**Robot vacuum and mop with a self-emptying dock: product brief**

**Who needs it and why**
- Households with hard floors, short carpet, pets and little time. They want floors swept and wiped daily, and dust emptied without touching it.
- We supply it to a large appliance group, which reopens the price every year.

**What it is**
- A robot that vacuums and mops, finds its way by lidar, and returns to a mains dock that charges it and empties it into a bag.

**Targets**
- Volume: 150,000 sets a year.
- Robot: at most 360 mm across, without bristles, and 105 mm high, to pass under furniture.
- Dock: at most 270 mm wide, 240 mm deep and 330 mm high.
- Set: at most 7 kg.
- Robot holds at least 0.25 L of dust and 0.12 L of water; the bag holds at least 2.5 L.
- Fan suction: at least 3,500 Pa.
- Speed: at least 0.25 m/s; 40 minutes per charge at full suction.
- Crosses 10 mm sills.
- Sweeps right up to a wall on one side.
- Main brush, dust container, filter and mop come out without tools.

**Surroundings and standards**
- Indoors, with hair, grit and damp.
- Dock: 230 V, 900 W, CEE 7/17 plug.
- IEC 60335-1 and 60335-2-2; battery to IEC 62133-2.

**Cost**
- Factory cost of €105 per set in the first year, then 3% less each year.

**Our works**
- We mould plastics and assemble appliances.
- Our moulds take at most four side slides.
- Assembly is by hand at benches, so every plug must be reachable.

---

**What the floor and the dock ask**

Water weighs 0.15 kg and gritty dust about 0.3 kg, so I allow 0.5 kg of load. I estimate the empty robot at 2.1 to 2.9 kg. The heavy case is 3.4 kg, or 33 N, which is 17 N per drive wheel if the caster is off the floor. The dock's fan can pull 20 kPa when the air path is blocked. That sizes the bag chamber, its lid and the duct.

**1. The robot reverses on to the dock**

The bin fills the middle of the robot's rear, with an emptying port in its back wall. A port in the belly would need a platform reaching about 100 mm in front of the 182 mm deep tower. That makes 282 mm, against 240 allowed. So the rear carries the port, two charging pads and two beacon receivers, and the front half carries the bumper. The lidar stands 66 mm ahead of centre, which puts its belt motor over the nose, clear of the brush unit.

**2. The dock is stacked**

The motor can is 121 mm across and the bag chamber 175 mm. Side by side they need 296 mm, over the 270 limit. The motor therefore stands in the base, and the bag lies above it. Air enters low at the front, crosses to the left, climbs a riser with a 30 mm bore and enters the bag near its top.

**3. Three gear stages in a swinging arm**

- A 12 V brushed motor turns at 5,000 rpm. Stages of 12:48, 13:52 and 12:45 give 60:1. That is 83 rpm on a 66 mm tyre, or 0.29 m/s.
- Two equal stages would need 7.75:1 each. At module 0.8 the last wheel would measure 74 mm, larger than the tyre. A gearless hub motor saves the gears but costs more in magnets and driver, so the price aim rules it out.
- Carpet drag of a fifth of the weight needs 33 × 0.2 / 2 × 0.033 = 0.11 N m per wheel; 0.2 is rated. A 10 mm sill gives a lever of √(33² − 23²) = 23.7 mm, so 17 N needs 0.40 N m. The peak is 0.8.
- At that peak the last mesh carries 0.8 / 0.018 = 44 N. On 6 mm of face the nylon pinion sees about 44 / (6 × 0.8 × 0.3) = 31 MPa.
- The tyre overhangs its bronze bush, which the weight loads with 17 × 25 / 15.5 = 27 N, or 0.5 MPa.
- The arm swings about the motor's axis, so the motor leads hardly move. A 10.5 N spring on a 29 mm lever gives 10.5 × 29.1 / 57.3 = 5.3 N at the tyre. Two make 10.6 N, against the lightest robot's 20.6 N. I estimate that caster and mop carry less than the difference, so the arms stay on their upper stops. Over a gap a wheel drops 27 mm.

**4. A main brush that floats**

A fixed roller would jack the robot up on carpet. This one hangs in a frame pivoted 41 mm ahead of it and rises 5 mm. A 12,000 rpm brushed motor drives it through 9.2:1 at 1,300 rpm. The rated 0.05 N m gives 2.4 N at the bristles; the drag is to be tested. A silicone bellows leads from the moving frame to a fixed chassis wall, behind which its lip seals on the bin.

The side brush turns on a 21:1 gearbox. Its 0.04 N m leaves 0.5 N at the tips, 76 mm out.

**5. A small, fast fan**

A 46 mm wheel at 33,000 rpm has a rim speed of 80 m/s. At 55% of the ideal rise, 0.55 × 1.2 × 80² gives 4,200 Pa. A cheaper 20,000 rpm fan would need a 70 mm wheel in a 76 mm housing to reach 3,500 Pa. Even a 105 mm high robot leaves only 73 mm between floor and roof. The bought blower needs 26 W at the shaft, from a 35 W unit.

**6. One bin for dust and water**

A wall divides the bin into about 0.3 L for dust and 0.15 L for water. With a gravity drip, a parked robot would wet the floor. Instead a small air pump pressurises the tank, and the drip valves open at 2 kPa. The water's own head is only 0.4 kPa.

The emptying flap opens outward. The robot's fan pulls it shut, and about 1 kPa from the dock starts to open it against its spring.

**7. Docking against light springs**

Each bronze contact needs an estimated 1.3 N and the mouth's silicone lip 1 N, together 3.6 N. I estimate the tyres' grip in reverse at 4.6 N. A stiffer seal would use up that margin.

**8. Suction on the bag chamber**

20 kPa puts about 560 N on the lid. A grid of ribs carries it, and the rib ends prop the chamber's rim. With the load shared both ways, a middle rib bears 0.02 × 8 × 165² / 8 = 540 N mm on 33 mm³, or 16 MPa; ABS yields at some 40. The lid's sag has to be measured. Twenty-four floor ribs run from the filter's ring to the walls.

**9. Processes for 150,000 sets**

- A €60,000 mould adds €0.40 to a piece in the first year, so housings are injection moulded: ABS in the robot, flame-retardant grades round the mains. Walls are mostly 2 to 3 mm, with 0.6° draft. The bin has one opening on each side, which uses all four slides.
- Gears are moulded acetal and nylon. One pinion serves all four gearboxes, and one first gear serves three. This supports the price aim.
- The riser is sawn from extruded tube. Over its 172 mm a drafted core would change the bore by 3.6 mm.
- Pads and contacts are stamped; foam, felt and cloth are die-cut; rubber seals are moulded.
- Bought: motors, blower, lidar, pump, battery, supply, valves, bearings, sensors, bag and HEPA cassette.

**10. Leads**

The main board's 14 sockets lie near its edges. Leads have 150 mm of slack, so that the shell can stand beside the chassis while they are plugged in. In the dock the mains leads are sheathed and rise in their own channel. Their three plugs need different ribs, so that each fits its own socket only: with like plugs a swap could leave the motor running unswitched. These ribs aren't in the model yet, and must be before release. The price is more kinds of connector.

**Assembly**

1. Build the gearboxes: pins, motor, pinion, gears, grease, cover. Add the wheels.
2. Fit the chassis with sensors, caster, wheel arms, housings and springs.
3. Add brush frame, bumper, side drive, fan, pump and main board.
4. Fit out the upper shell separately, plug it in, screw it down and bond the top.
5. From below, fit battery, roller, guard and side brush. Slide in the bin with its mop.
6. Fill the dock base, plug in the tower beside it, then screw the tower down.

**Service**

- The guard unclips and the roller swings out. Bin, filter and mop pull off by hand.
- The bag lifts out under the lid. A rubber plug under the dock opens the foot of the riser.

**Check against the brief**

- Volume: not shown. The processes suit it, but mould cycles and bench hours for 150,000 sets have to be worked out.
- Robot size: met, 321 mm across the bumper's foot and 93 mm high.
- Dock size: met, 240 wide, 207 deep over contacts and cord grip, 294 high with the lid shut.
- Mass: met on the estimate of 6.0 kg.
- Dust, water, bag: met, about 0.3 L, 0.15 L and 3 L.
- Suction: met, 4,200 Pa rated.
- Speed: met, 0.29 m/s.
- Running time: 46 Wh / 62 W = 45 minutes; to be tested.
- 10 mm sill: missed. The torque suffices, but the belly clears the floor by only 9 mm, so a narrow sill can rub on it and catch the mop. The belly and the front edge of the mop plate must both stand more than 10 mm up, for which the height limit leaves 105 − 93 = 12 mm; how brush, bin and the dock's mouth and contacts follow has to be worked out. The cloth behind that edge must still climb the sill with only the springs' 10.6 N on the tyres, so the crossing has to be tested with the bin full and the mop on.
- Wall edge: met on the right, where bristles pass the bumper's foot by 8.5 mm.
- Removal without tools: met for all four items. The side brush needs a screwdriver.
- 230 V, 900 W and plug: voltage and plug met, power slightly exceeded. The motor alone takes 900 W, and the supply adds 20 × 1.2 = 24 W and its losses while charging, so a slightly smaller motor has to make room.
- Standards: to be tested.
- Hair, grit and damp: not shown. The wheels have hair rings and the gearboxes covers, but only an endurance run on dirty, wet floors can prove them.
- Slides and plugs: met. No mould needs more than four side slides, and the leads are plugged in before the shell or the tower goes on.
- €105 and the yearly reduction: not costed. Brushed drives, shared gears and moulded housings serve them, but a priced parts list is due before moulds are ordered.

**Trade-offs still open**

- The mop floats only 1.5 mm each way, so it drags on carpet unless taken off. Either the plate gets a lift, or the buyer agrees to removal by hand; we have yet to ask.
- Under full suction I estimate that the chamber's floor rises 0.7 mm, while the motor's seal is squeezed 0.8. That margin needs a test with aged rubber, and a taller bead if it leaks.
- Docking has only about 1 N of push in reserve, on estimates; grip and spring forces must be measured, and the contacts softened if they use it up.

The model below still has the low belly. This holds up its release, because the moulds of robot and dock depend on the belly's height.

design.py (build123d, millimetres) builds the pieces and their assembly, and ends with product, the parts list, where each made piece names the folder of its shop programs. Its other words: bodies: what moves as one, the first standing still; joins: how the copies of a body hold; joints: a tree, each at 0 in the pose drawn; stops: copies that meet at the end of a range; couples: gears, screws, belts and cables; followers: pushed along until they touch; springs: their two ends; cables: drawn only; order: each copy with the way it comes from, and how far; show: about six seconds of the product at work; bends: pressed aside as the other moves; limbs: a latch, tab or flap that bends as part of its piece; yearly: how many are made in a year; spec: the ratings, loads, sizes and flows of such a product; drives: what moves each axis; tools: tool points with their payload. Part 1 of 5:

FILE: design.py
"""Lidar robot vacuum and mop with a self-emptying bag dock.

The robot's centre is the origin and +y is its nose. It stands nose to the dock; to charge and
to be emptied it turns half round and reverses on to the dock's contacts and mouth.
"""

import functools
from math import acos, atan2, copysign, cos, degrees, hypot, pi, radians, sin, tan

from build123d import *


# Mouldings and their screws
WALL = 2.0
DRAFT = 0.6
LEAN = 5.0  # draft of edges along which a mould's halves shut on each other
LEAD_IN = 0.4  # chamfer of bores and shaft ends
CORNER_R = WALL / 2  # inside corners between walls
SLOT_PLAY = 0.6  # locating slots are this much longer than wide, for the scatter of shrinkage
PILOT, CLEAR, BOSS = 2.3, 3.2, 6.2  # for ST2.9 tapping screws
SMALL_PILOT, SMALL_CLEAR, SMALL_BOSS = 1.8, 2.4, 5.0  # for ST2.2 tapping screws
COVER_CLEAR = 2.7  # for those in the gear covers, which their pins locate
WASHER_HEAD_D = 11.0
VESTIGE = 0.6  # depth of the room that a piece leaves for its neighbour's gate
POST_SOLID = 9.0  # the top of a cored post, in which the screw bites

# Robot body
BODY_R, SHOULDER_R, PANEL_R, BELLY_R = 157.5, 155.5, 146.0, 143.0
BELLY_Z, FLOOR_Z, SEAM_Z, SHOULDER_Z, TOP_Z = 9.0, 12.0, 21.0, 70.0, 78.0
BELLY_SLOPE = (SEAM_Z - 1 - BELLY_Z) / (BODY_R - BELLY_R)
PANEL_T, DECK_T = 2.0, 2.5
DECK_Z = TOP_Z - PANEL_T
CEILING_Z = DECK_Z - DECK_T
NOSE_R = 150.0  # the chassis behind the bumper
GAP_TOP_Y, GAP_FOOT_Y, GAP = -16.5, -33.0, 4.6  # slanted gap between shell and bumper
SHELL_SCREWS = [(121.6, 72), (-121.6, 72), (122, -60), (-122, -60), (-60, 110), (92, -108)]
SHELL_JOINT_Z, SHELL_SOCKET = 52.0, (6.5, 2.5)
VENT_Z, VENT_PITCH, VENT_H, VENT_COUNT = 35.0, 5.6, 2.4, 6
VENT_FRONT_Y, VENT_RIB_Y, VENT_REAR_Y, VENT_SLANT = -54.0, -76.5, -102.0, 2.4

# Top, turret and keys
TURRET_Y, TURRET_D, TURRET_TOP_Z, TURRET_BAND, TURRET_POST_W = 66.0, 66.0, 93.0, 7.0, 3.6
TURRET_POSTS = (90, 210, 330)
TURRET_SPLAY = 1.0  # of the posts at their feet in the well, 3 degrees for the shut-off between them
TURRET_WELL_R, TURRET_DISC_D, TURRET_DISC_T = 41.0, 61.0, 0.5
TONGUE_R, TONGUE_END_Y = 47.0, -50.0
DISH_R, DISH_DEPTH, DISH_END = 60.0, 0.6, (40.0, 0.0, 12.0)
LIDAR_Z, LIDAR_SCREW_R, LIDAR_HEAD_D, LIDAR_MOTOR_Y = 68.0, 46.0, 58.0, 46.0
LIDAR_SPIGOT_D = 4.4
KEY_X, KEY_Y, KEY_L, KEY_W = 79.0, 64.0, 36.0, 15.0
PINHOLE, PINHOLE_D = (114.5, 68.5), 1.5
KEY_STEMS = [(KEY_X - 5.5, KEY_Y), (KEY_X + 5.5, KEY_Y)]
KEY_BAR_Y, KEY_BAR_Z, KEY_SWITCH_H, KEY_GAP = 40.0, 67.5, 2.5, 0.5  # for PTS810 switches
KEY_PRESS, LATCH_PRESS = 3.0, 4.0  # degrees that their arms can bend; a key has 0.4 mm in reserve for a switch that stands low
KEY_SCREWS = [(KEY_X - 11, KEY_BAR_Y), (KEY_X + 11, KEY_BAR_Y)]

# Bumper
BUMPER_FOOT_R, BUMPER_RIM_R, BUMPER_TOP_Z, BUMPER_TRAVEL = 160.5, 151.0, 80.0, 4.0
STRIP_Z, FOOT_END_Y, FOOT_END_R = 19.2, -8.0, 157.9
BUMPER_FLOAT = 2.5  # to either side
STRIP_SCREW_R, STRIP_SCREW_ANGLES = 158.2, (0, 45, 90, 135, 180)
GUIDE_D, END_GUIDE, NOSE_GUIDE = 5.6, (145.0, -11.0), (54.0, 126.0)
BUMPER_SPRING_Y, BUMPER_SPRING_Z, BUMPER_SPRING_D, PEG_D = (-24.5, 7.0), 26.5, 4.0, 3.0
BUMPER_SWITCH_AT, BUMPER_SWITCH_TURN, BUMPER_SWITCH, BUMPER_SWITCH_EAR = (80.0, 118.0), 45.0, (6.0, 9.0), (-12.2, 4.5)
WINDOW_T, WINDOW_LEDGE, WINDOW_GAP = 1.1, 2.0, 0.2  # the windows are glued into rebates
WINDOW_Z, FRONT_WINDOW_W, SIDE_WINDOW_Y = (38.0, 64.0), 48.0, (36.0, 106.0, 114.0)

# Gears: teeth, module, profile shift. Spur teeth on the first stages too
PINION, FIRST_WHEEL = (12, 0.5, 0.3), (48, 0.5, -0.3)
FIRST_PINION, SECOND_WHEEL = (13, 0.6, 0.3), (52, 0.6, -0.3)
SECOND_PINION, AXLE_WHEEL = (12, 0.8, 0.3), (45, 0.8, -0.3)
IDLER, BRUSH_WHEEL = (40, 0.6, -0.3), (30, 0.6, 0.3)
SIDE_WHEEL, SIDE_PINION, SPINDLE_WHEEL = (52, 0.5, -0.3), (11, 0.5, 0.4), (54, 0.5, -0.4)
WHEEL_MESHES = [(PINION, FIRST_WHEEL), (FIRST_PINION, SECOND_WHEEL), (SECOND_PINION, AXLE_WHEEL)]
BRUSH_MESHES = [(PINION, FIRST_WHEEL), (FIRST_PINION, IDLER), (IDLER, BRUSH_WHEEL)]
SIDE_MESHES = [(PINION, SIDE_WHEEL), (SIDE_PINION, SPINDLE_WHEEL)]


def shafts(meshes):
    """Distance of each shaft of a straight gear train from the motor's."""
    return [sum((a[0] + b[0]) * a[1] / 2 for a, b in meshes[:k]) for k in range(len(meshes) + 1)]


WHEEL_SHAFTS, BRUSH_SHAFTS, SIDE_SHAFTS = shafts(WHEEL_MESHES), shafts(BRUSH_MESHES), shafts(SIDE_MESHES)

# Gear cases, measured from the motor's face along its shaft. Pins, journals and teeth get a grease for plastics before the covers go on
CASE_H, COVER_T, CASE_MOTOR_R = 13.5, 2.0, 15.5
LOW_PLANE, HIGH_PLANE, AXLE_PLANE, GEAR_TOP = 5.5, 9.2, 2.6, 13.2
GEAR_GATE_R, AXLE_GATE_R, SPINDLE_GATE_R = 4.6, 2.9, 2.1  # the first lies clear of the pins' bosses
PIN_D, PIN_L, PIN_Z, GEAR_BORE = 2.0, 14.0, 0.6, 2.15  # ISO 2338 pins
MOTOR_D, MOTOR_L, FLAT_MOTOR_D, FLAT_MOTOR_L = 24.4, 30.8, 32.0, 19.5  # 370 and 500 size cans
MOTOR_PILOT_D, MOTOR_SHAFT_D, MOTOR_FLAT = 6.4, 2.0, 0.6
MOTOR_SCREWS, MOTOR_SCREW_L, MOTOR_THREAD_L = [(0, 8.5), (0, -8.5)], 5.0, 3.6

# Drive wheels
TYRE_D, TYRE_W, RIM_D, TYRE_LUGS, TRACK = 66.0, 16.0, 56.0, 20, 240.0
AXLE_Z, ARM_L, ARM_DROP = TYRE_D / 2, WHEEL_SHAFTS[-1], 28.0
PIN_SEAT_D, PIN_SEAT_H = 4.6, 2.0  # the cover's boss for the second gear's pin reaches into that gear's back
WHEEL_SEAT, AXLE_D, AXLE_HEX, AXLE_END = 18.0, 10.0, 8.0, 28.0
ARM_X = TRACK / 2 - TYRE_W / 2 - WHEEL_SEAT
ARM_END_R, SLEEVE_D, TRUNNION_D, BUSH_D, BUSH_L = 22.2, 29.0, 8.0, 13.0, 6.0
ARM_SCREWS = [(-12, 0), (ARM_L + 19.2, 13.5), (ARM_L + 19.2, -13.5)]
LUG_R, LUG_LEAN, LUG_T, WHEEL_SPRING_D, EYE_Y = 30.0, ARM_DROP / 2, 2.5, 7.0, -6.0
LUG_AHEAD, LUG_UP = LUG_R * sin(radians(LUG_LEAN)), LUG_R * cos(radians(LUG_LEAN))
WELL_IN_X, WELL_STEP_X, WELL_OUT_X = ARM_X - 0.3, ARM_X + WHEEL_SEAT, TRACK / 2 + 11
WELL_REAR_Y, WELL_STEP_Y, WELL_FRONT_Y = -36.0, 42.0, 76.0
WELL_ROOF_Z, ARM_REST_L = AXLE_Z + ARM_END_R, 20.0
WELL_SCREWS, WELL_PEGS, WELL_PEG_D = [(116, -42.5), (137, 20), (87, 75.7)], [(124, -41), (136, 12)], 2.6
CAM_R, CAM_ANGLE, CAM_TIP_R = 20.0, 41.0, 2.5  # a lobe on the arm presses the wheel-drop switch in the last 6 degrees of its fall
DROP_SWITCH_X, DROP_SWITCH_Y, DROP_SWITCH, DROP_SWITCH_H = 104.8, ARM_L + CAM_R * cos(radians(CAM_ANGLE + ARM_DROP)), (5.8, 12.8), 6.5
DROP_SCREW, DROP_PLUNGER_Z = (DROP_SWITCH_X, DROP_SWITCH_Y - 9.8), WELL_ROOF_Z - 2
PLUNGER_D, PLUNGER_L, PLUNGER_TRAVEL = 2.0, 8.0, 1.2
TYRE_STRETCH, TYRE_BEAD, TYRE_KEYS = 0.4, 0.8, 6

# Caster
CASTER_Y, CASTER_TRAIL, CASTER_ROLLER_D, CASTER_ROLLER_W = 126.0, 6.0, 16.0, 12.0
CASTER_D, CASTER_ROOF_Z, CASTER_TOP_Z, CASTER_PIN = 31.0, 24.0, 40.0, (3.0, 18.0)
CASTER_STEM_D, CASTER_STEM_L, CASTER_STEM_HEAD, CASTER_STEM_HEAD_R, CASTER_KNURL_L = 3.0, 22.0, (5.0, 1.2), 0.4, 5.5
CASTER_BOSS_D, CASTER_THRUST_D, CASTER_END_PLAY = 8.0, 5.0, 0.5
CASTER_RIM_Z, CASTER_CHEEK_Z = 10.0, 4.6
SKID_X, SKID_T, SKID_Z, SKID_Y = 21.0, 3.2, 3.5, (108.0, 118.0, 134.0, 152.5)

# Main brush, measured from the roller's axis
BRUSH_Y, BRUSH_D, CORE_D, SQUARE = -15.0, 40.0, 24.0, 6.0
BRUSH_Z = BRUSH_D / 2
HOOD_R, HOOD_LEFT, HOOD_RIGHT, HOOD_FOOT = 21.5, -72.0, 86.0, -15.0
CORE_LEFT, CORE_RIGHT, BLADE_SWEEP, BLADE_T, BLADE_FOOT = -67.5, 79.7, 4.0, 1.6, 5.0
CROWN_X, CROWN_TIP_X, ROLLER_TILT, BRISTLE_BITE = -72.8, -75.3, 11.0, 0.8
PIVOT_Y, PIVOT_Z, PIVOT_X, PIVOT_D, BRUSH_FLOAT = 41.0, -3.0, 32.0, 4.0, 7.0
PIVOT_SCREWS = [(side * PIVOT_X, BRUSH_Y + PIVOT_Y - 4.9) for side in (1, -1)]
TRAIN_ANGLE, CAP_W, ROLLER_PIN, CAP_BUSH = 38.0, 12.0, (3.0, 10.0), (6.0, 4.0)
BRUSH_HUB_D, BEARING_D, BEARING_W, BEARING_Z = 12.0, 21.0, 5.0, 1.2  # ball bearing 6801
BRUSH_LUGS = [(BRUSH_SHAFTS[-1] - 18, side * 19) for side in (1, -1)]
BRUSH_CASE_SCREWS = [(-12, 0), (BRUSH_SHAFTS[-1] - 7, 14.4), (BRUSH_SHAFTS[-1] - 7, -14.4)]
THROAT_W, THROAT_H, THROAT_Z = 52.0, 18.0, 39.0
BULKHEAD_Y, BULKHEAD_T, BULKHEAD_HALF, BULKHEAD_NOTCH = -50.9, 2.2, 34.0, 1.0  # the chassis wall that holds the rear end of the bellows
CLIP_X, CLIP_W, CLIP_Z = (-50.0, 60.0), 6.0, -6.0

# Side brush
SIDE_X, SIDE_Y, SIDE_Z, SIDE_ANGLE = 93.0, 95.5, 42.0, -30.0
SPINDLE_D, SPINDLE_HEX, SPINDLE_END, SIDE_ARM_R, SIDE_ARM_Z, SIDE_REACH = 8.0, 6.0, 33.0, 26.0, 6.0, 76.0
SPINDLE_JOURNAL = 4.0
SIDE_LUGS = [(8, 23), (SIDE_SHAFTS[-1] + 24, 0)]
SIDE_CASE_SCREWS = [(-13, 0), (16, 16.8), (16, -16.8)]

# Bin, tank and mop
BIN_HALF, BIN_FRONT_Y, BIN_FLOOR_Z, BIN_RIM_Z, BIN_TOP_Z = 81.5, -54.0, 12.2, 52.0, 54.0
BAY_HALF, DIVIDER_X, BIN_OUT = BIN_HALF + 0.3, 31.0, 120.0
GATE_RELIEF = (10.0, 3.0)  # in the bin's stop, for the vestige of the bin's gate
PORT_HALF, PORT_SILL_Z = 30.0, 23.0
SEAT_Y, FLAP_PIN_Y, FLAP_PIN_Z, FLAP_PIN_L, FLAP_OPEN = -147.4, -150.5, 48.5, 65.0, 70.0
PORT_BORE = (-24.0, 24.0, 27.0, 42.0)
FLAP_WIRE, FLAP_COIL_R, FLAP_COIL_PITCH, FLAP_WINDING, FLAP_LEGS = 0.7, 1.65, 0.8, 12 * 360 + 325, (12.0, 5.0)
FILTER_Y, FILTER_W, FILTER_Z, FILTER_BACK_X, SPONGE_T, HEPA_T = -87.5, 58.0, 16.0, -59.5, 3.0, 16.0
HATCH, HATCH_LEDGE_Z, DOOR_GASKET_T = (-42.5, 23.5, -103.0, -65.0), 50.5, 2.0
DOOR_X, DOOR_Z, DOOR_PIN, DOOR_OPEN, CATCH_Z, CATCH_PRESS = -51.0, 50.6, (2.0, 10.0), 100.0, 42.0, 3.5
INLET_FLAP_T, INLET_FLAP_OPEN = 0.5, 70.0
LATCH_W, LATCH_NOTCH_Z = 24.0, 68.0
LATCH_Y, LATCH_Z, LATCH_PEG = -118.0, 57.5, 7.0
FILLER, FILLER_D, VALVE_D, VALVE_SEAT_X = (57.0, -72.0), 14.0, 4.0, 80.4
MOP_R, MOP_FRONT_Y, MOP_T, TAPE_T = 133.0, -54.0, 3.0, 1.0
MOP_STUDS, MOP_STUD_Z, MOP_FLOAT, MOP_SLIDE, MOP_LUG_X = [(38, -72), (-38, -72)], 7.2, 1.5, 13.0, 55.0
CUSHIONS, CUSHION, CUSHION_SEAT, DRIPS = [(56, -84), (-56, -84)], (16.0, 36.0, 8.0), 0.4, [(38, -97), (70, -97)]
HOOK_TAPES = [(75, -72), (26, -112)]
PAD_ANGLE, PAD_W, PAD_H, PAD_Z, PAD_R = 19.5, 22.0, 6.0, 60.0, 156.1
PAD_T, PAD_LEG_W, PAD_SCREW_R = 0.4, 8.0, 146.0

# Bought units in the robot
FAN_X, FAN_Y, FAN_Z, FAN_D, FAN_L, FAN_EAR_Z, GASKET_T = -84.0, -78.0, 39.0, 52.0, 24.0, 25.0, 4.0
FAN_SEAT_Z, FAN_WASHER_T, FAN_SPIGOT_D = FAN_EAR_Z - 1.7, 2.0, 5.0
FAN_INLET_D, FAN_GUARD_PITCH, FAN_GUARD_BAR = 24.0, 6.0, 1.0
FAN_SCREWS = [(-93, FAN_Y + side * 32) for side in (1, -1)]
PUMP_X, PUMP_Y, PUMP_Z, PUMP_EAR_Z = 88.0, -86.0, 46.0, 40.0
PUMP_SCREWS = [(100, PUMP_Y + side * 14) for side in (1, -1)]
SPEAKER, SPEAKER_D = (101.0, -54.0), 20.0
BATTERY_X, BATTERY_Y, BATTERY = -13.0, 70.5, (74.0, 66.0, 18.8)  # four 18650 cells
BATTERY_SCREWS = [(BATTERY_X - 45, BATTERY_Y + 20), (BATTERY_X + 45, BATTERY_Y - 20)]
BATTERY_SINK, BATTERY_ROOF_Z = 2.6, FLOOR_Z + BATTERY[2] + 0.2
BATTERY_PLUG_AT, BATTERY_PLUG, BATTERY_SOCKET_H, BATTERY_SOCKET_EAR = (BATTERY_X - 18.4, BATTERY_Y + 28), (8.0, 4.0), 6.0, 9.5
CLIFF, CLIFF_PLACES = (16.0, 7.0), [(33, 137, -13.5), (-33, 137, 13.5), (121, 55.5, 90), (-121, 55.5, 90)]
CLIFF_H, CLIFF_SCREWS = 7.0, [(31.4, 130.5), (127.7, 55.5)]
EYE_SCREW_R, NOSE_EYE_Z, REAR_EYE_Z, WALL_EYE_ANGLE, REAR_EYE_X, REAR_EYE_Y = 135.0, 62.0, 67.8, 24.0, 22.0, -140.0
BOARD, BOARD_Z, BOARD_T = [(-36, 14), (89, 14), (89, 93), (-68, 93), (-68, 49), (-36, 49)], 50.0, 1.6
BOARD_SCREWS = [(-18, 20), (76, 20), (76, 75), (-45, 87)]
SOCKETS = {"battery": (-58, 80, 180), "left wheel": (-63, 59, 90), "left sensors": (-31, 88.5, 0), "brush": (-52, 53.5, 0), "fan": (-30, 32, 90), "charging pads": (-4, 19.5, 0),
           "beacon receivers": (9, 19.5, 0), "speaker": (52, 19.5, 0), "pump": (64, 19, 0), "lidar": (35, 88, 0), "side brush": (46, 88, 0), "right wheel": (59, 88, 0),
           "nose sensors": (73, 88, 0), "right sensors": (84, 84, 90)}

# Dock, measured from the middle of its footprint
DOCK_Y, DOCK_W, DOCK_D, DOCK_H, DOCK_R = 258.0, 240.0, 182.0, 294.0, 36.0
DOCK_FOOT_Z, STEP_Z, DOCK_SEAM_Z, DOCK_RIM_Z, STEP_BACK, STEP_R = 2.0, 120.0, 142.0, 284.4, 7.5, 28.0
DOCK_WALL, DOCKED = 3.0, 8.0
DOCK_CORNER_R, COLUMN_D = DOCK_WALL / 2, 18.0
WAIST = (DOCK_RIM_Z - DOCK_SEAM_Z) * tan(radians(DRAFT))
DOCK_FLOOR_Z, TOWER_FLOOR_Z = DOCK_FOOT_Z + DOCK_WALL, DOCK_SEAM_Z + DOCK_WALL
HOLE_D, HOLE_Y, HOLE_Z, HOLE_PITCH, HOLE_COUNT = 3.6, -20.0, 39.0, (7.3, 8.6), (11, 7)
LAMP_Z, LAMP_D = 132.0, 3.0
FRONT_Y, FRONT_HALF, FRONT_Z, FRONT_T, FRONT_SET = -81.0, 88.0, (12.0, 118.0), 2.3, 3.5
RECESS_HALF, FACET_HALF, RECESS_Z, RECESS_DEPTH = 43.0, 84.0, (75.0, 114.0), 9.0
APRON_HALF, APRON_Z, APRON_R = 68.0, (15.0, 70.0), 162.0
MOUTH_W, MOUTH_H, MOUTH_Z = 86.0, 37.0, 37.4
CONTACT_X, CONTACT_W, CONTACT_T, CONTACT_BEND_R, CONTACT_SCREW_Z = 52.0, 6.0, 0.35, 1.0, 26.0
CONTACT_ROOT, CONTACT_REACH, CONTACT_NOSE, CONTACT_TAIL = -2.0, 23.8, 6.0, 10.0
CONTACT_TRAVEL, SEAL_DEPTH, SEAL_SQUEEZE = 3.8, 8.0, 1.0
FRONT_SCREWS = [(72, -62), (-72, -62)]
COLUMNS, FEET = [(99, -56), (99, 62), (-99, -56), (-99, 62)], [(x, y) for x in (78, -78) for y in (-48, 74)]
RING_T, RING_SQUEEZED = 3.0, 2.2  # foam rings under the riser and on the bag's collar
RISER, RISER_D, RISER_Z, INLET_Z, INLET_D = (-93.5, 10.0), 34.0, (MOUTH_Z + MOUTH_H / 2 + WALL + RING_SQUEEZED, 232.0), 252.0, 32.0
CLEAN_OUT_D, CLEAN_OUT_Z, WIRE_WAY, WIRE_WAY_Z = 30.0, 5.2, (80.0, 98.0, -39.0, -21.0), 55.0
DUCT_KNEE, DUCT_SCREWS = (-8.0, -56.0), [(-59, -47), (49.5, -62)]
BEACON_Y, BEACON_Z, BEACON_H, BEACON_SLOT = -70.0, 60.4, 6.0, (7.5, 12.0)
TURBINE, TURBINE_D, TURBINE_Z, TURBINE_H, TURBINE_FOOT_D = (28.0, 22.0), 108.0, 32.0, 108.0, 30.0
CAN_D, CAN_Z, CAN_TOP_Z, CAN_SCREW_R, CAN_ANGLES = 116.0, 26.0, 135.0, 44.0, (90, 210, 330)
CHAMBER, CHAMBER_R, CHAMBER_WALL, CHAMBER_TOP_Z = (-67.0, 108.0, -84.0, 84.0), 22.0, 3.2, 289.0
CHAMBER_SCREWS, CHAMBER_GATE = [(-52, 68), (-52, -68)], (-10.0, -40.0)
CHAMBER_RIBS, CHAMBER_RIB_T, FILTER_RING_D = 24, 1.5, 72.0
COLLAR, COLLAR_Z, SLOT_Z, BAG_Z = (2.0, 60.0, 64.0), 217.0, 208.0, (160.0, 283.0)
SUPPLY, SUPPLY_Z, SUPPLY_SCREWS, CORD = (-80.0, -44.0, 34.0, 82.0), 10.0, [(-85, 42), (-39, 76)], (-20.0, 15.0)
DOCK_BOARD, DOCK_BOARD_Z = (-66.0, 66.0, -77.0, -41.0), 135.0  # its parts and sockets face down
DOCK_BOARD_SCREWS = [(-61, -46), (61, -46), (-61, -72), (61, -72)]
DOCK_SOCKETS = {"mains": (-46.5, -47, 0), "supply in": (-32, -47, 0), "motor": (-17.5, -47, 0), "supply out": (13, -47, 0), "contacts": (53, -52.5, 0), "beacon": (53, -59.5, 0),
                "bag switch": (52, -67, 0), "lamp": (20, -71.5, 0)}
LID_Z, LID_EDGE_Z, LID_CHAMFER, LID_FACET, LID_OPEN = 284.6, 291.0, 1.5, 16.0, 95.0
HINGE_X, HINGE_Z, HINGE_Y, HINGE_W, HINGE_PIN, LID_GASKET_T = 116.0, 288.6, 50.0, 14.0, (2.5, 30.0), 4.5
HINGE_LUG_W = 4.0
HINGE_LUGS = [(HINGE_X, side * (HINGE_Y + end * (HINGE_W - HINGE_LUG_W) / 2)) for side in (1, -1) for end in (1, -1)]
MAGNET_AT, MAGNET, MAGNET_GAP = (-96.0, -20.0), (10.0, 3.0), 0.3


# ---- Sketches -------------------------------------------------------------------------------

def polar(r, angle, centre=(0, 0)):
    return (centre[0] + r * cos(radians(angle)), centre[1] + r * sin(radians(angle)))


def both(*points):
    """The points and their mirror images across x = 0."""
    return [(side * x, y) for x, y in points for side in (1, -1)]


def rect(x0, x1, y0, y1, r=0.0):
    with BuildSketch() as sketch:
        with Locations(((x0 + x1) / 2, (y0 + y1) / 2)):
            RectangleRounded(abs(x1 - x0), abs(y1 - y0), r) if r else Rectangle(abs(x1 - x0), abs(y1 - y0))
    return sketch.sketch


def rects(points, w, h, r=0.0):
    with BuildSketch() as sketch:
        with Locations(*points):
            RectangleRounded(w, h, r) if r else Rectangle(w, h)
    return sketch.sketch


def discs(points, d):
    with BuildSketch() as sketch:
        with Locations(*points):
            Circle(d / 2)
    return sketch.sketch


def disc(d, at=(0, 0)):
    return discs([at], d)


def slot(width, at, angle=0.0):
    """Locates across its length only."""
    with BuildSketch() as sketch:
        with Locations(at):
            SlotCenterToCenter(SLOT_PLAY, width, rotation=angle)
    return sketch.sketch


def softened(outline, r):
    """The outline with its sharp corners rounded to r."""
    return offset(offset(outline, -r, mode=Mode.PRIVATE), r, mode=Mode.PRIVATE)


def hexagon(across_flats):
    with BuildSketch() as sketch:
        RegularPolygon(across_flats / 2, 6, major_radius=False)
    return sketch.sketch


def shape(*points, r=0.0):
    """A polygon, with its corners rounded to r."""
    clockwise = sum(a[0] * b[1] - b[0] * a[1] for a, b in zip(points, points[1:] + points[:1])) < 0
    with BuildSketch() as sketch:
        Polygon(*(points[::-1] if clockwise else points), align=None)
        if r:
            fillet(sketch.vertices(), r)
    return sketch.sketch


def belt(*circles):
    """What a taut belt encloses that runs anticlockwise round circles (x, y, r)."""
    pairs = list(zip(circles, circles[1:] + circles[:1]))
    normals = [degrees(atan2(b[1] - a[1], b[0] - a[0]) - acos((a[2] - b[2]) / hypot(b[0] - a[0], b[1] - a[1]))) for a, b in pairs]
    with BuildSketch() as sketch:
        with BuildLine():
            for k, (a, b) in enumerate(pairs):
                CenterArc(a[:2], a[2], normals[k - 1], (normals[k] - normals[k - 1]) % 360)
                Line(polar(a[2], normals[k], a), polar(b[2], normals[k], b))
        make_face()
    return sketch.sketch


def teeth(count, module, shift):
    """A 20 degree involute spur gear with a tooth on +x, thinned for backlash."""
    pressure, pitch_r = radians(20), count * module / 2
    base_r, tip_r, root_r = pitch_r * cos(pressure), pitch_r + module * (1 + shift), pitch_r - module * (1.25 - shift)
    start_r = max(base_r, root_r)

    def flank(r, tooth, side):
        roll = acos(min(base_r / r, 1))
        half = (pi / 2 + 2 * shift * tan(pressure) - 0.08) / count + tan(pressure) - pressure - tan(roll) + roll
        return polar(r, 360 * tooth / count + side * degrees(half))

    with BuildSketch() as sketch:
        with BuildLine():
            corners = [(flank(root_r, k, -1), flank(root_r, k, 1)) for k in range(count)]
            edges = []
            for k in range(count):
                for side in (-1, 1):
                    edges.append(Edge.make_three_point_arc(*(flank(r, k, side) for r in (start_r, (start_r + tip_r) / 2, tip_r))))
                    if start_r > root_r:
                        edges.append(Edge.make_line(flank(root_r, k, side), flank(start_r, k, side)))
                edges += [Edge.make_line(flank(tip_r, k, -1), flank(tip_r, k, 1)), Edge.make_line(corners[k - 1][1], corners[k][0])]
            add(Wire(edges))
        make_face()
    return sketch.sketch


# ---- Features: each runs from z0 to z1 of the plane `on`, narrows on its way by the draft, and ends in an edge of radius r ----

def drafted(sketch, z0, z1, draft=DRAFT, on=Plane.XY, r=0.0):
    with BuildPart() as feature:
        extrude(sketch, amount=abs(z1 - z0), dir=(0, 0, 1), taper=draft)
        if r:
            fillet(feature.edges().group_by(Axis.Z)[-1], r)
    return on.location * Pos(0, 0, z0) * (feature.part if z1 > z0 else feature.part.mirror(Plane.XY))


def pad(sketch, z0, z1, draft=DRAFT, on=Plane.XY, r=0.0):
    add(drafted(sketch, z0, z1, draft, on, r))


def pocket(sketch, z0, z1, draft=DRAFT, on=Plane.XY, r=0.0):
    add(drafted(sketch, z0, z1, draft, on, r), mode=Mode.SUBTRACT)


def rooted(sketch, floor, top, root_r=CORNER_R, r=0.0):
    """A wall or boss that stands on a floor, with a fillet round its root."""
    with BuildPart() as feature:
        pad(sketch, floor, top, r=r)
        pad(offset(sketch, root_r + 0.2, mode=Mode.PRIVATE), floor, floor - 0.5, 0)
        ledges = feature.faces().filter_by(Plane.XY).filter_by_position(Axis.Z, floor - 0.1, floor + 0.1)
        fillet([edge for ledge in ledges for wire in ledge.inner_wires() for edge in wire.edges()], root_r)
    return feature.part


def bosses(points, d, z0, z1, draft=DRAFT, on=Plane.XY):
    pad(discs(points, d), z0, z1, draft, on)


def bores(points, d, z0, z1, draft=0.0, on=Plane.XY, r=0.0):
    pocket(discs(points, d), z0, z1, draft, on, r)


def turned(*points):
    """The solid that a profile of (r, z) points sweeps round z, its seam toward -y."""
    with BuildPart() as feature:
        revolve(Plane((0, 0, 0), (0, -1, 0), (-1, 0, 0)) * shape(*points), Axis.Z)
    return feature.part


def lead_in(points, d, z, way, size=LEAD_IN, on=Plane.XY):
    """Chamfers the mouths of bores that run up (way 1) or down (way -1) from the height z."""
    bores(points, d + 2 * size, z, z + way * (size + 0.1), 45, on)


def nosed(sketch, z0, z1, draft=DRAFT):
    """A shaft that ends in a chamfer at z1."""
    neck = z1 - copysign(LEAD_IN, z1 - z0)
    pad(sketch, z0, neck, draft)
    pad(drafted(sketch, -abs(neck - z0), 0, draft).faces().sort_by(Axis.Z)[-1], neck, z1, 45)


def framed(w, h, r, *points):
    """The ring that a profile of (outward, z) points sweeps round a rounded rectangle."""
    profile = shape(*points).face()
    with BuildPart() as feature:
        for turn, (along, out) in enumerate([(h, w), (w, h)] * 2):
            edge = Rot(0, 0, 90 * turn) * Pos(out / 2, along / 2 - r) * Plane.XZ.location * profile
            extrude(edge, amount=along - 2 * r, dir=polar(1, 90 * turn - 90) + (0,))
            revolve(edge, Axis((Rot(0, 0, 90 * turn) * Pos(out / 2 - r, along / 2 - r)).position, (0, 0, 1)), 90)
    return feature.part


def screw_posts(points, floor, z1, underside):
    """Tall posts for ST2.9 screws, cored from the underside."""
    add(rooted(discs(points, BOSS + 1.2), floor, z1))
    bores(points, 4.2, underside, z1 - POST_SOLID, DRAFT)
    bores(points, PILOT + 0.1, z1, z1 - POST_SOLID - 1, DRAFT)


CENTRE = [(0, 0)]
ALONG_X, ALONG_Y = Plane.YZ, Plane.XZ  # sketched in (y, z) and (x, z); ALONG_Y counts toward -y


# ---- Robot body -----------------------------------------------------------------------------

def wall_r(z):
    """Radius of the robot's side wall."""
    return BODY_R + (SHOULDER_R - BODY_R) * (z - SEAM_Z) / (SHOULDER_Z - SEAM_Z)


def belly_cut(lift=0.0):
    """All that lies under the bevel of the robot's belly."""
    return turned((BELLY_R - 2, BELLY_Z - 2 * BELLY_SLOPE + lift), (BODY_R + 4, BELLY_Z - 2 * BELLY_SLOPE), (BODY_R + 4, SEAM_Z - 1 + 4 * BELLY_SLOPE + lift))


def behind_gap(shift=0.0):
    """Side view of what lies behind the slanted gap."""
    slope = (GAP_TOP_Y - GAP_FOOT_Y) / (TOP_Z - SEAM_Z)
    return shape((-170, SEAM_Z - 5), (GAP_FOOT_Y + shift - 5 * slope, SEAM_Z - 5), (GAP_TOP_Y + shift + 5 * slope, TOP_Z + 5), (-170, TOP_Z + 5))


def well_plan(side, grow=0.0):
    corners = [(WELL_IN_X - grow, WELL_REAR_Y - grow), (WELL_OUT_X + grow, WELL_REAR_Y - grow), (WELL_OUT_X + grow, WELL_STEP_Y + grow),
               (WELL_STEP_X + grow, WELL_STEP_Y + grow), (WELL_STEP_X + grow, WELL_FRONT_Y + grow), (WELL_IN_X - grow, WELL_FRONT_Y + grow)]
    return shape(*[(side * x, y) for x, y in corners], r=1.3 + grow / 2)


def arm_bearings(side):
    """The two bores in which a wheel arm swings, half in the chassis and half in the housing."""
    bores([(ARM_L, AXLE_Z)], SLEEVE_D + 0.3, side * (WELL_IN_X - 3), side * (WELL_IN_X + 1), on=ALONG_X)
    bores([(ARM_L, AXLE_Z)], TRUNNION_D + 0.3, side * (WELL_STEP_X - 1), side * (WELL_STEP_X + 3), on=ALONG_X)


def battery_plan(grow):
    half_x, half_y = BATTERY[0] / 2 + grow, BATTERY[1] / 2 + grow
    return rect(BATTERY_X - half_x, BATTERY_X + half_x, BATTERY_Y - half_y, BATTERY_Y + half_y, 1 + grow / 2)


def battery_door(play):
    return battery_plan(0.6 - play) + rects([(x + (2 if x < 0 else -2), y) for x, y in BATTERY_SCREWS], 13 - 2 * play, 9 - 2 * play, 3)


def cliff_plan(grow_x, grow_y):
    return Sketch([Pos(x, y) * Rot(0, 0, turn) * rects(CENTRE, CLIFF[0] + grow_x, CLIFF[1] + grow_y).face() for x, y, turn in CLIFF_PLACES])


SIDE_DRIVE = Plane((*polar(-SIDE_SHAFTS[-1], SIDE_ANGLE, (SIDE_X, SIDE_Y)), SIDE_Z), (*polar(1, SIDE_ANGLE), 0), (0, 0, -1))
SIDE_POSTS = [tuple(SIDE_DRIVE.from_local_coords((x, y, 0)))[:2] for x, y in SIDE_LUGS]
GUIDES = both(END_GUIDE, NOSE_GUIDE)
BUMPER_SWITCH_Z = FLOOR_Z + 2
BUMPER_SWITCHES = [Pos(side * BUMPER_SWITCH_AT[0], BUMPER_SWITCH_AT[1]) * Rot(0, 0, -side * BUMPER_SWITCH_TURN) for side in (1, -1)]
BUMPER_SWITCH_SCREWS = [tuple((place * Pos(0, BUMPER_SWITCH_EAR[0])).position)[:2] for place in BUMPER_SWITCHES]
BATTERY_SOCKET_SCREW = (BATTERY_PLUG_AT[0] + BATTERY_SOCKET_EAR, BATTERY_PLUG_AT[1])
BATTERY_SOCKET_TOP_Z = BATTERY_ROOF_Z + WALL + BATTERY_SOCKET_H


def at_switches(sketch):
    return Sketch([place * sketch.face() for place in BUMPER_SWITCHES])


def bulkhead_notch():
    """Seen from behind: the bellows' groove drops into it."""
    half, low = THROAT_W / 2 + BULKHEAD_NOTCH, THROAT_Z - THROAT_H / 2 - BULKHEAD_NOTCH
    return shape((-half, low), (half, low), (half + 0.4, low + 40), (-half - 0.4, low + 40), r=4 + BULKHEAD_NOTCH)


def make_chassis():
    arm_slope = radians(ARM_DROP) + (ARM_END_R - CASE_MOTOR_R) / ARM_L
    arm_stop_y = ARM_L + (CASE_MOTOR_R - (AXLE_Z - FLOOR_Z) * cos(arm_slope)) / sin(arm_slope)
    pivot_y, pivot_z = BRUSH_Y + PIVOT_Y, BRUSH_Z + PIVOT_Z
    battery_roof, door_seat = BATTERY_ROOF_Z, BELLY_Z + BATTERY_SINK + WALL
    socket_d, socket_top = SHELL_SOCKET[0], SHELL_JOINT_Z + SHELL_SOCKET[1]
    root = FLOOR_Z - 0.5
    with BuildPart() as chassis:
        add(turned((0, BELLY_Z), (BODY_R, BELLY_Z), (BODY_R, SEAM_Z), (BODY_R - 2.9, SEAM_Z), (BELLY_R - 0.8, FLOOR_Z), (0, FLOOR_Z)))
        add(drafted(rect(-170, 170, GAP_FOOT_Y, 170), SEAM_Z + 1, BELLY_Z - 1) - drafted(disc(2 * NOSE_R), BELLY_Z - 2, SEAM_Z + 2), mode=Mode.SUBTRACT)
        # bin bay with its two ledges, its stop, and notches for the fan, the air nozzle and the mop's lugs
        pocket(rect(-BAY_HALF + 8, BAY_HALF - 8, -170, BIN_FRONT_Y - 2, 3) + rect(-BAY_HALF, BAY_HALF, -170, -116), SEAM_Z + 1, BELLY_Z - 1)
        bay_walls = rects(both((BAY_HALF + 1.4, -87)), 2.8, 79, 1)
        pad(bay_walls, FLOOR_Z, BIN_RIM_Z - 2)
        add(rooted(bay_walls, FLOOR_Z, BIN_RIM_Z - 2) - drafted(rect(-BAY_HALF - 1.4, BAY_HALF + 1.4, -170, 0), BIN_RIM_Z, BELLY_Z))
        bin_stop = rect(-BAY_HALF - 1.4, BAY_HALF + 1.4, BIN_FRONT_Y + 0.1, BIN_FRONT_Y + 2.1, 0.8)
        pad(bin_stop, root, FLOOR_Z, 0)
        pad(bin_stop, FLOOR_Z, FLOOR_Z + 6)
        add(rooted(bin_stop, FLOOR_Z, FLOOR_Z + 6) - drafted(rect(-100, 100, -170, BIN_FRONT_Y + 1.1), BIN_RIM_Z, BELLY_Z))
        pad(rects(both((MOP_LUG_X, BIN_FRONT_Y + 2.6)), 15, 4.4), root, FLOOR_Z + 6)
        pocket(rects(both((MOP_LUG_X, BIN_FRONT_Y - 0.3)), 10.6, 6), BELLY_Z, FLOOR_Z + 6)
        pocket(rects([(0, BIN_FRONT_Y)], *GATE_RELIEF), FLOOR_Z + 7, FLOOR_Z)
        pocket(rect(-90, -80, FILTER_Y - FILTER_W / 2 - 4, FAN_Y + FAN_D / 2 + 1), BIN_RIM_Z, FLOOR_Z + 0.5)
        pocket(rect(80, 90, PUMP_Y - 5, PUMP_Y + 5), BIN_RIM_Z, PUMP_Z - 5)
        pad(rects([(0, BULKHEAD_Y)], 2 * BULKHEAD_HALF, BULKHEAD_T + 0.4) + rects(both((BULKHEAD_HALF - 0.4, BULKHEAD_Y + 1.2)), 2.4, 5), root, BIN_RIM_Z - 1)
        pocket(bulkhead_notch(), -BULKHEAD_Y - 2, -BULKHEAD_Y + 2, 0, ALONG_Y)
        # wheel wells; the floor's edge stops the falling arm
        for side in (1, -1):
            add(rooted(well_plan(side, 2.4), FLOOR_Z, AXLE_Z))
            pocket(well_plan(side), AXLE_Z, BELLY_Z - 1)
            pad(rect(side * (WELL_IN_X - 1), side * (WELL_STEP_X + 1), arm_stop_y, WELL_FRONT_Y + 1), BELLY_Z, FLOOR_Z)
            cove = drafted(rect(side * (WELL_IN_X - 1), side * (WELL_STEP_X + 1), arm_stop_y + 4, WELL_FRONT_Y + 1), FLOOR_Z, FLOOR_Z + 2)
            add(cove - drafted(well_plan(side), AXLE_Z, FLOOR_Z, r=CORNER_R))
            arm_bearings(side)
        (rear_x, rear_y), (flank_x, flank_y), (front_x, front_y) = WELL_SCREWS
        pad(rects(both((rear_x, rear_y + 2.6)), 6, 4.6) + rects(both((flank_x - 2.3, flank_y)), 4.6, 6) + rects(both((front_x + 3, front_y)), 4.6, 4), root, AXLE_Z)
        (rear_x, rear_y), (flank_x, flank_y) = WELL_PEGS
        pad(rects(both((rear_x, rear_y + 1)), 3.6, 5.6) + rects(both((flank_x - 1, flank_y)), 5.6, 3.6), root, AXLE_Z)
        add([Pos(x, y) * turned((0, AXLE_Z), (WELL_PEG_D / 2, AXLE_Z), (WELL_PEG_D / 2 - 0.03, AXLE_Z + WALL), (0.7, AXLE_Z + 3), (0, AXLE_Z + 3)) for x, y in both(*WELL_PEGS)])
        screw_posts(both(*WELL_SCREWS), FLOOR_Z, AXLE_Z, BELLY_Z)
        # brush opening and the cradles of the floating frame
        pocket(rect(HOOD_LEFT - 18.2, HOOD_RIGHT + 3.5, BRUSH_Y - 30.5, BRUSH_Y + 29, 2) - discs(FAN_SCREWS, 12), FLOOR_Z + 1, BELLY_Z - 1)
        pad(rects(both((PIVOT_X + 4.2, pivot_y), (PIVOT_X, pivot_y)), 2.8, 8.2) + rects(both((PIVOT_X + 2, pivot_y + 3.1)), 6, 2), root, pivot_z + PIVOT_D / 2 + 0.2)
        bosses(PIVOT_SCREWS, BOSS - 0.4, root, pivot_z + PIVOT_D / 2 + 0.2)
        pocket(shape((pivot_y - 2.15, pivot_z + 3), (pivot_y - 2.1, pivot_z - 2.05), (pivot_y + 2.1, pivot_z - 2.05), (pivot_y + 2.15, pivot_z + 3)), -70, 70, 0, ALONG_X)
        bores(PIVOT_SCREWS, PILOT + 0.1, pivot_z + 3, BELLY_Z, DRAFT)
        # battery well and caster well, both open below
        add(rooted(battery_plan(2.8), FLOOR_Z, battery_roof + WALL, r=WALL))
        pad(battery_door(-1.6), root, FLOOR_Z + 1.5)
        bosses(BATTERY_SCREWS, 12.6, root, door_seat + WALL)
        bosses(BATTERY_SCREWS, BOSS, root, FLOOR_Z + 11)
        pocket(battery_door(0) + rects([(BATTERY_X, BATTERY_Y + BATTERY[1] / 2 + 0.6)], 6, 2 * VESTIGE), BELLY_Z, BELLY_Z + WALL, 0)  # notched for the cover's gate
        pocket(battery_plan(0.5), BELLY_Z + WALL, battery_roof, r=CORNER_R)
        bores(BATTERY_SCREWS, 8.8, BELLY_Z + WALL, door_seat)
        bores(BATTERY_SCREWS, PILOT + 0.1, BELLY_Z, FLOOR_Z + 11, DRAFT)
        pocket(rects([BATTERY_PLUG_AT], BATTERY_PLUG[0] + 1, BATTERY_PLUG[1] + 1), battery_roof - 1, battery_roof + 3, 0)
        bosses([BATTERY_SOCKET_SCREW], SMALL_BOSS, battery_roof + 1, BATTERY_SOCKET_TOP_Z - WALL)
        bores([BATTERY_SOCKET_SCREW], SMALL_PILOT + 0.1, BATTERY_SOCKET_TOP_Z - WALL, battery_roof + 0.9, DRAFT)
        add(rooted(disc(CASTER_D + 5.6, (0, CASTER_Y)), FLOOR_Z, CASTER_ROOF_Z + WALL, r=WALL))
        add(rooted(disc(CASTER_BOSS_D, (0, CASTER_Y)), CASTER_ROOF_Z + WALL, CASTER_TOP_Z - CASTER_END_PLAY))
        bores([(0, CASTER_Y)], CASTER_D + 1.6, BELLY_Z, CASTER_ROOF_Z, DRAFT, r=CORNER_R)
        bores([(0, CASTER_Y)], CASTER_STEM_D + 0.5, CASTER_ROOF_Z, CASTER_TOP_Z, DRAFT)
        lead_in([(0, CASTER_Y)], CASTER_STEM_D + 0.2, CASTER_TOP_Z - CASTER_END_PLAY, -1)
        # posts for the board, the side brush drive, the fan and the pump
        screw_posts(BOARD_SCREWS[:3], FLOOR_Z, BOARD_Z, BELLY_Z)
        bosses(BOARD_SCREWS[3:], BOSS, battery_roof + 1, BOARD_Z)
        bores(BOARD_SCREWS[3:], PILOT + 0.1, BOARD_Z, battery_roof + WALL, DRAFT)
        screw_posts(SIDE_POSTS, FLOOR_Z, SIDE_Z - WALL, BELLY_Z)
        screw_posts(PUMP_SCREWS, FLOOR_Z, PUMP_EAR_Z, BELLY_Z)
        add(rooted(discs(FAN_SCREWS, 9), FLOOR_Z, FAN_SEAT_Z))
        bosses(FAN_SCREWS, FAN_SPIGOT_D, FAN_SEAT_Z, FAN_EAR_Z + WALL)
        bores(FAN_SCREWS, 5.4, BELLY_Z, FAN_EAR_Z - 6.5, DRAFT)
        bores(FAN_SCREWS, PILOT + 0.1, FAN_EAR_Z + WALL, FAN_EAR_Z - 7, DRAFT)
        add(rooted(disc(19, (SIDE_X, SIDE_Y)), FLOOR_Z, FLOOR_Z + 4))
        bores([(SIDE_X, SIDE_Y)], 15.4, BELLY_Z, FLOOR_Z + 4, DRAFT)
        # screw wells; their sockets locate the upper shell
        add(rooted(discs(SHELL_SCREWS, 10.6), FLOOR_Z, socket_top))
        bores(SHELL_SCREWS, socket_d, socket_top, SHELL_JOINT_Z, DRAFT)
        lead_in(SHELL_SCREWS, socket_d, socket_top, -1, 0.7)
        bores(SHELL_SCREWS, 7.4, BELLY_Z, SHELL_JOINT_Z - WALL, DRAFT)
        bores(SHELL_SCREWS, CLEAR, SHELL_JOINT_Z - 3, SHELL_JOINT_Z)
        # bumper guides and spring pegs
        bosses(GUIDES, GUIDE_D + 2.4, root, STRIP_Z - 0.1)
        bosses(GUIDES, GUIDE_D, STRIP_Z - 0.1, STRIP_Z + WALL + 0.2, 0)
        bores(GUIDES, PILOT + 0.1, STRIP_Z + 3, BELLY_Z, DRAFT)
        bosses(both((END_GUIDE[0], BUMPER_SPRING_Y[1])), PEG_D + 0.3, root, BUMPER_SPRING_Z + 4)
        # seats for the cliff sensors, the bumper switches and the speaker
        pad(cliff_plan(3, 3), root, FLOOR_Z + 3)
        bosses(both(*CLIFF_SCREWS), BOSS, root, FLOOR_Z + CLIFF_H - 0.1)
        bores(both(*CLIFF_SCREWS), PILOT + 0.1, FLOOR_Z + CLIFF_H, BELLY_Z, DRAFT)
        pocket(cliff_plan(0.2, 0.2), FLOOR_Z, FLOOR_Z + 3, 0)
        pocket(cliff_plan(-3, -2), BELLY_Z, FLOOR_Z, 3)
        pad(at_switches(rects(CENTRE, BUMPER_SWITCH[0] + 3, BUMPER_SWITCH[1] + 3)), root, FLOOR_Z + 4.4)
        bosses(BUMPER_SWITCH_SCREWS, SMALL_BOSS, root, FLOOR_Z + BUMPER_SWITCH_EAR[1])
        bores(BUMPER_SWITCH_SCREWS, SMALL_PILOT + 0.1, FLOOR_Z + BUMPER_SWITCH_EAR[1], BELLY_Z + 1.5, DRAFT)
        pocket(at_switches(rects(CENTRE, BUMPER_SWITCH[0] + 0.2, BUMPER_SWITCH[1] + 0.2)), BUMPER_SWITCH_Z, FLOOR_Z + 6, 0)
        bosses([SPEAKER], SPEAKER_D + 3, root, FLOOR_Z + 3)
        bores([SPEAKER], SPEAKER_D, FLOOR_Z, FLOOR_Z + 3)
        bores([SPEAKER] + [polar(5.5, 60 * k, SPEAKER) for k in range(6)], 2.4, BELLY_Z, FLOOR_Z)
        # two skids lift the caster on to a sill, and carry the bumper's nose
        tail, heel, toe, tip = SKID_Y
        skid = shape((tail, BELLY_Z), (heel, SKID_Z), (toe, SKID_Z), (BELLY_R - 2, BELLY_Z), (tip, BELLY_Z), (tip, STRIP_Z - 0.1), (BELLY_R - 1, STRIP_Z - 0.1), (BELLY_R - 1, root), (tail, root))
        ribs = rects(both((SKID_X, CASTER_Y)), SKID_T, 70)
        add(drafted(skid, -30, 30, 0, ALONG_X) & (drafted(ribs, BELLY_Z, SKID_Z - 1) + drafted(ribs, BELLY_Z, STRIP_Z)))
        add(belly_cut(), mode=Mode.SUBTRACT)
    return chassis.part


def vent_slots():
    """Level rows in a slanted stack, each parted by a rib as wide as a slot is high."""
    spans = [(VENT_REAR_Y, VENT_RIB_Y - VENT_H), (VENT_RIB_Y + VENT_H, VENT_FRONT_Y)]
    return Sketch([belt(*[(y + k * VENT_SLANT, VENT_Z + k * VENT_PITCH, VENT_H / 2) for y in span]).face() for span in spans for k in range(VENT_COUNT)])

def rear_windows():
    """Slots for the legs of the two charging pads, and holes for the two beacon receivers."""
    slot_x = (PAD_R - 1.2) * sin(radians(PAD_ANGLE))
    return rects(both((slot_x, PAD_TOP_Z - PAD_T)), PAD_LEG_W + 1.4, 1.2) + discs(both((REAR_EYE_X, PAD_Z)), 3.5)


def pad_seats():
    """All that lies outside the two flats which back the charging pads."""
    seat_r = PAD_R - PAD_T
    outside = drafted(rect(-90, 90, 0, TOP_Z), seat_r, 220, 0, ALONG_Y)
    return [drafted(rects([(side * seat_r * sin(radians(PAD_ANGLE)), PAD_Z)], PAD_W, PAD_H + 0.6, 2), 138, 200, 0, ALONG_Y) & Rot(0, 0, side * PAD_ANGLE) * outside for side in (1, -1)]


def key_plan(grow):
    return belt(*[(KEY_X + side * (KEY_L - KEY_W) / 2, KEY_Y, KEY_W / 2 + grow) for side in (-1, 1)])


LIDAR_EARS = [polar(LIDAR_SCREW_R, 45 + 90 * k) for k in range(4)]
LIDAR_SCREWS = [(x, y + TURRET_Y) for x, y in LIDAR_EARS]
PAD_SCREWS = [polar(PAD_SCREW_R, -90 + side * PAD_ANGLE) for side in (1, -1)]
NOSE_EYES, REAR_EYES = [polar(EYE_SCREW_R, 90), polar(EYE_SCREW_R, WALL_EYE_ANGLE)], both((REAR_EYE_X, REAR_EYE_Y))
PAD_TOP_Z = PAD_Z + PAD_H / 2


def make_upper_shell():
    lift = radians(BRUSH_FLOAT)
    hood_stop_z = BRUSH_Z + PIVOT_Z + PIVOT_Y * sin(lift) - PIVOT_Z * cos(lift) + HOOD_R + WALL
    root = CEILING_Z + 0.5
    with BuildPart() as shell:
        # side wall and rounded shoulder, behind the bumper only
        with BuildSketch(Plane.YZ):
            with BuildLine():
                Polyline((SHOULDER_R, SHOULDER_Z), (BODY_R, SEAM_Z), (BODY_R - WALL, SEAM_Z), (SHOULDER_R - WALL, SHOULDER_Z - 0.3))
                RadiusArc((SHOULDER_R - WALL, SHOULDER_Z - 0.3), (PANEL_R + 1, CEILING_Z + 1), -8)
                Polyline((PANEL_R + 1, CEILING_Z + 1), (PANEL_R - 1, CEILING_Z + 1), (PANEL_R - 1, DECK_Z), (PANEL_R + 0.3, DECK_Z), (PANEL_R + 0.3, TOP_Z), (PANEL_R + 1.5, TOP_Z))
                RadiusArc((PANEL_R + 1.5, TOP_Z), (SHOULDER_R, SHOULDER_Z), 10)
            make_face()
        revolve(axis=Axis.Z)
        add(drafted(behind_gap(), -170, 170, 0, ALONG_X), mode=Mode.INTERSECT)
        add(turned((0, CEILING_Z), (PANEL_R - 1.4, CEILING_Z), (PANEL_R - 1.3, SHOULDER_Z - 2), (PANEL_R + 0.3, SHOULDER_Z - 2), (PANEL_R + 0.4, DECK_Z), (0, DECK_Z)))
        pocket(rect(-BAY_HALF - 0.3, BAY_HALF + 0.3, -170, -100), SEAM_Z - 1, BIN_TOP_Z + 0.5)
        pocket(rect(-LATCH_W / 2 - 1, LATCH_W / 2 + 1, -170, -148), BIN_TOP_Z, LATCH_NOTCH_Z)
        pocket(rect(-LATCH_W / 2 - 2, LATCH_W / 2 + 2, -148, -140), BIN_TOP_Z, SHOULDER_Z + 1)
        pocket(vent_slots(), -170, -105, 0, ALONG_X)
        pocket(rear_windows(), 138, 170, 0, ALONG_Y)
        add(pad_seats(), mode=Mode.SUBTRACT)
        # ribs; the deep ones hold the bin and the bellows down
        pad(rects([(0, -20), (0, -70)], 230, 1.4) + rects(both((58, 40)), 1.4, 130), root, CEILING_Z - 3)
        pad(rects(both((72, -88)), 1.8, 66), root, BIN_TOP_Z + 0.4)
        pad(rects([(0, BULKHEAD_Y)], THROAT_W - 8, BULKHEAD_T - 0.2), root, THROAT_Z + THROAT_H / 2 + BULKHEAD_NOTCH)
        # turret well and key opening
        bosses([(0, TURRET_Y)], 2 * (TURRET_WELL_R + WALL), root, LIDAR_Z + 3)
        bores([(0, TURRET_Y)], 2 * TURRET_WELL_R, DECK_Z, LIDAR_Z, DRAFT)
        pocket(key_plan(0.5), DECK_Z, CEILING_Z - 4)
        bosses(SHELL_SCREWS, BOSS + 0.4, root, SHELL_JOINT_Z)
        bores(SHELL_SCREWS, PILOT + 0.1, SHELL_JOINT_Z, CEILING_Z + 1.2, DRAFT)
        # spigots locate the turret cover, which the lidar's ears clamp
        bosses(LIDAR_SCREWS, BOSS + 0.4, root, LIDAR_Z + WALL)
        bosses(LIDAR_SCREWS, LIDAR_SPIGOT_D, LIDAR_Z + WALL, LIDAR_Z + 0.1, 0)
        bores(LIDAR_SCREWS, SMALL_PILOT + 0.1, LIDAR_Z, CEILING_Z + 1, DRAFT)
        for points, end_z in ((KEY_SCREWS, KEY_BAR_Z + 1.2), (PAD_SCREWS, PAD_TOP_Z), (NOSE_EYES, NOSE_EYE_Z), (REAR_EYES, REAR_EYE_Z)):
            bosses(points, SMALL_BOSS, root, end_z)
            bores(points, SMALL_PILOT + 0.1, end_z, CEILING_Z + 1, DRAFT)
        # stop over the floating brush frame
        bosses([(45, BRUSH_Y + 0.7)], 4.2, root, hood_stop_z)
    return shell.part


def tongue_plan(grow):
    return belt((0, TONGUE_END_Y, TONGUE_R + grow), (0, TURRET_Y, TONGUE_R + grow))


def make_top_panel():
    x, y, r = DISH_END
    with BuildPart() as panel:
        pad(disc(2 * PANEL_R), 0, PANEL_T)
        pocket(belt((-x, y, r), (x, y, r), (0, TURRET_Y, DISH_R)), PANEL_T, PANEL_T - DISH_DEPTH, 30)
        pocket(tongue_plan(0.15) + key_plan(0.4) + disc(PINHOLE_D, PINHOLE), 0, PANEL_T, 0)
        pocket(rects([(0, TONGUE_END_Y - TONGUE_R)], 5, 2 * VESTIGE + 0.5), 0, PANEL_T - 0.6, LEAN)  # under the edge, for the tongue's gate
    return panel.part


def make_tongue():
    with BuildPart() as tongue:
        pad(tongue_plan(0), 0, PANEL_T, 0)
        bores([(0, TURRET_Y)], 2 * TURRET_WELL_R, 0, PANEL_T)
        chamfer(tongue.edges().group_by(Axis.Z)[-1].sort_by(SortBy.LENGTH)[-1], 0.7)
    return tongue.part


def make_turret_cover():
    height = TURRET_TOP_Z - LIDAR_Z
    band_z, r, half = height - TURRET_BAND, TURRET_D / 2, TURRET_POST_W / 2
    spokes = lambda w: Sketch([Rot(0, 0, angle) * rect(LIDAR_HEAD_D / 2 + 0.6, 45, -w, w).face() for angle in TURRET_POSTS])
    slits = [shape((side * (half - 0.3), -5), (side * 10, -5), (side * 10, band_z), (side * half, band_z), r=1.5) for side in (1, -1)]
    slit_ends = rect(-half - 1.5, half + 1.5, 0, band_z) - slits
    buttress = shape((r - 1, 1), (TURRET_WELL_R - 1.5, 1), (TURRET_WELL_R - 1.6, 4), (r - 1, TOP_Z - LIDAR_Z))
    with BuildPart() as cover:
        add(turned((0, 0), (r + TURRET_SPLAY, 0), (r + 0.07, band_z), (r, height - 0.8), (r - 0.8, height), (0, height)))
        add(drafted(disc(TURRET_D - 3.5), 0, height - 2.5, r=CORNER_R) - drafted(spokes(half), height, 0), mode=Mode.SUBTRACT)
        add(drafted(disc(80), 0, band_z, 0) - [Rot(0, 0, angle) * drafted(slit_ends, r - 6, 45, 0, ALONG_X) for angle in TURRET_POSTS], mode=Mode.SUBTRACT)
        # a buttress in the well stiffens each post against a knock
        add([Rot(0, 0, angle) * (drafted(buttress, -half, half, 0, ALONG_Y) & drafted(rect(r - 2, 45, 0.35 - half, half - 0.35), 1, band_z)) for angle in TURRET_POSTS])
        bores(CENTRE, TURRET_DISC_D + 0.2, height, height - TURRET_DISC_T)
        ring = disc(2 * TURRET_WELL_R + 3) + discs(LIDAR_EARS, 9) - (disc(TURRET_D + 2.5) - spokes(half - 0.3)) - disc(TURRET_D - 3)
        pad(ring, 0, WALL, 0)
        # radial slots centre it on the shell's spigots, however the two shrink
        for x, y in LIDAR_EARS:
            pocket(slot(LIDAR_SPIGOT_D + 0.2, (x, y), degrees(atan2(y, x))), 0, WALL, 0)
    return cover.part


def make_turret_disc():
    with BuildPart() as plate:
        pad(disc(TURRET_DISC_D), 0, TURRET_DISC_T, 0)
    return plate.part


def make_keys():
    """Two keys on springy arms; their stems reach the switches on the main board."""
    top, split = TOP_Z + 0.2 - KEY_BAR_Z, rects([(KEY_X, KEY_Y)], 1.0, 30)
    with BuildPart() as keys:
        pad(key_plan(0) - split, 0, top)
        pad(rects([(KEY_X, KEY_BAR_Y)], 30, 7, 2) + rects([(x, (KEY_BAR_Y + KEY_Y - 6.6) / 2) for x, _ in KEY_STEMS], 5, KEY_Y - 6.6 - KEY_BAR_Y), 0, 1.2, 0)
        pocket(softened(key_plan(-1.3) - rects([(KEY_X, KEY_Y)], 3.6, 30), CORNER_R), 0, top - 1.6, r=0.7)
        bosses(KEY_STEMS, 3.4, top - 1, BOARD_Z + BOARD_T + KEY_SWITCH_H + KEY_GAP - KEY_BAR_Z)
        bores(KEY_SCREWS, SMALL_CLEAR, 0, 1.2)
    return keys.part


# ---- Bumper ---------------------------------------------------------------------------------

STRIP_SCREWS = [polar(STRIP_SCREW_R, angle) for angle in STRIP_SCREW_ANGLES]


FOOT_Z, FOOT_H = STRIP_Z + WALL, 8.8


def bumper_r(z):
    """Radius of the bumper's face above its foot."""
    return BODY_R + (SHOULDER_R - BODY_R) * (z - FOOT_Z - FOOT_H) / (SHOULDER_Z + 2 - FOOT_Z - FOOT_H)


def bumper_skin(depth, beyond=0.0):
    return turned(*[(bumper_r(z) + out, z) for z, out in ((FOOT_Z + FOOT_H, -depth), (FOOT_Z + FOOT_H, beyond), (SHOULDER_Z, beyond), (SHOULDER_Z, -depth))])
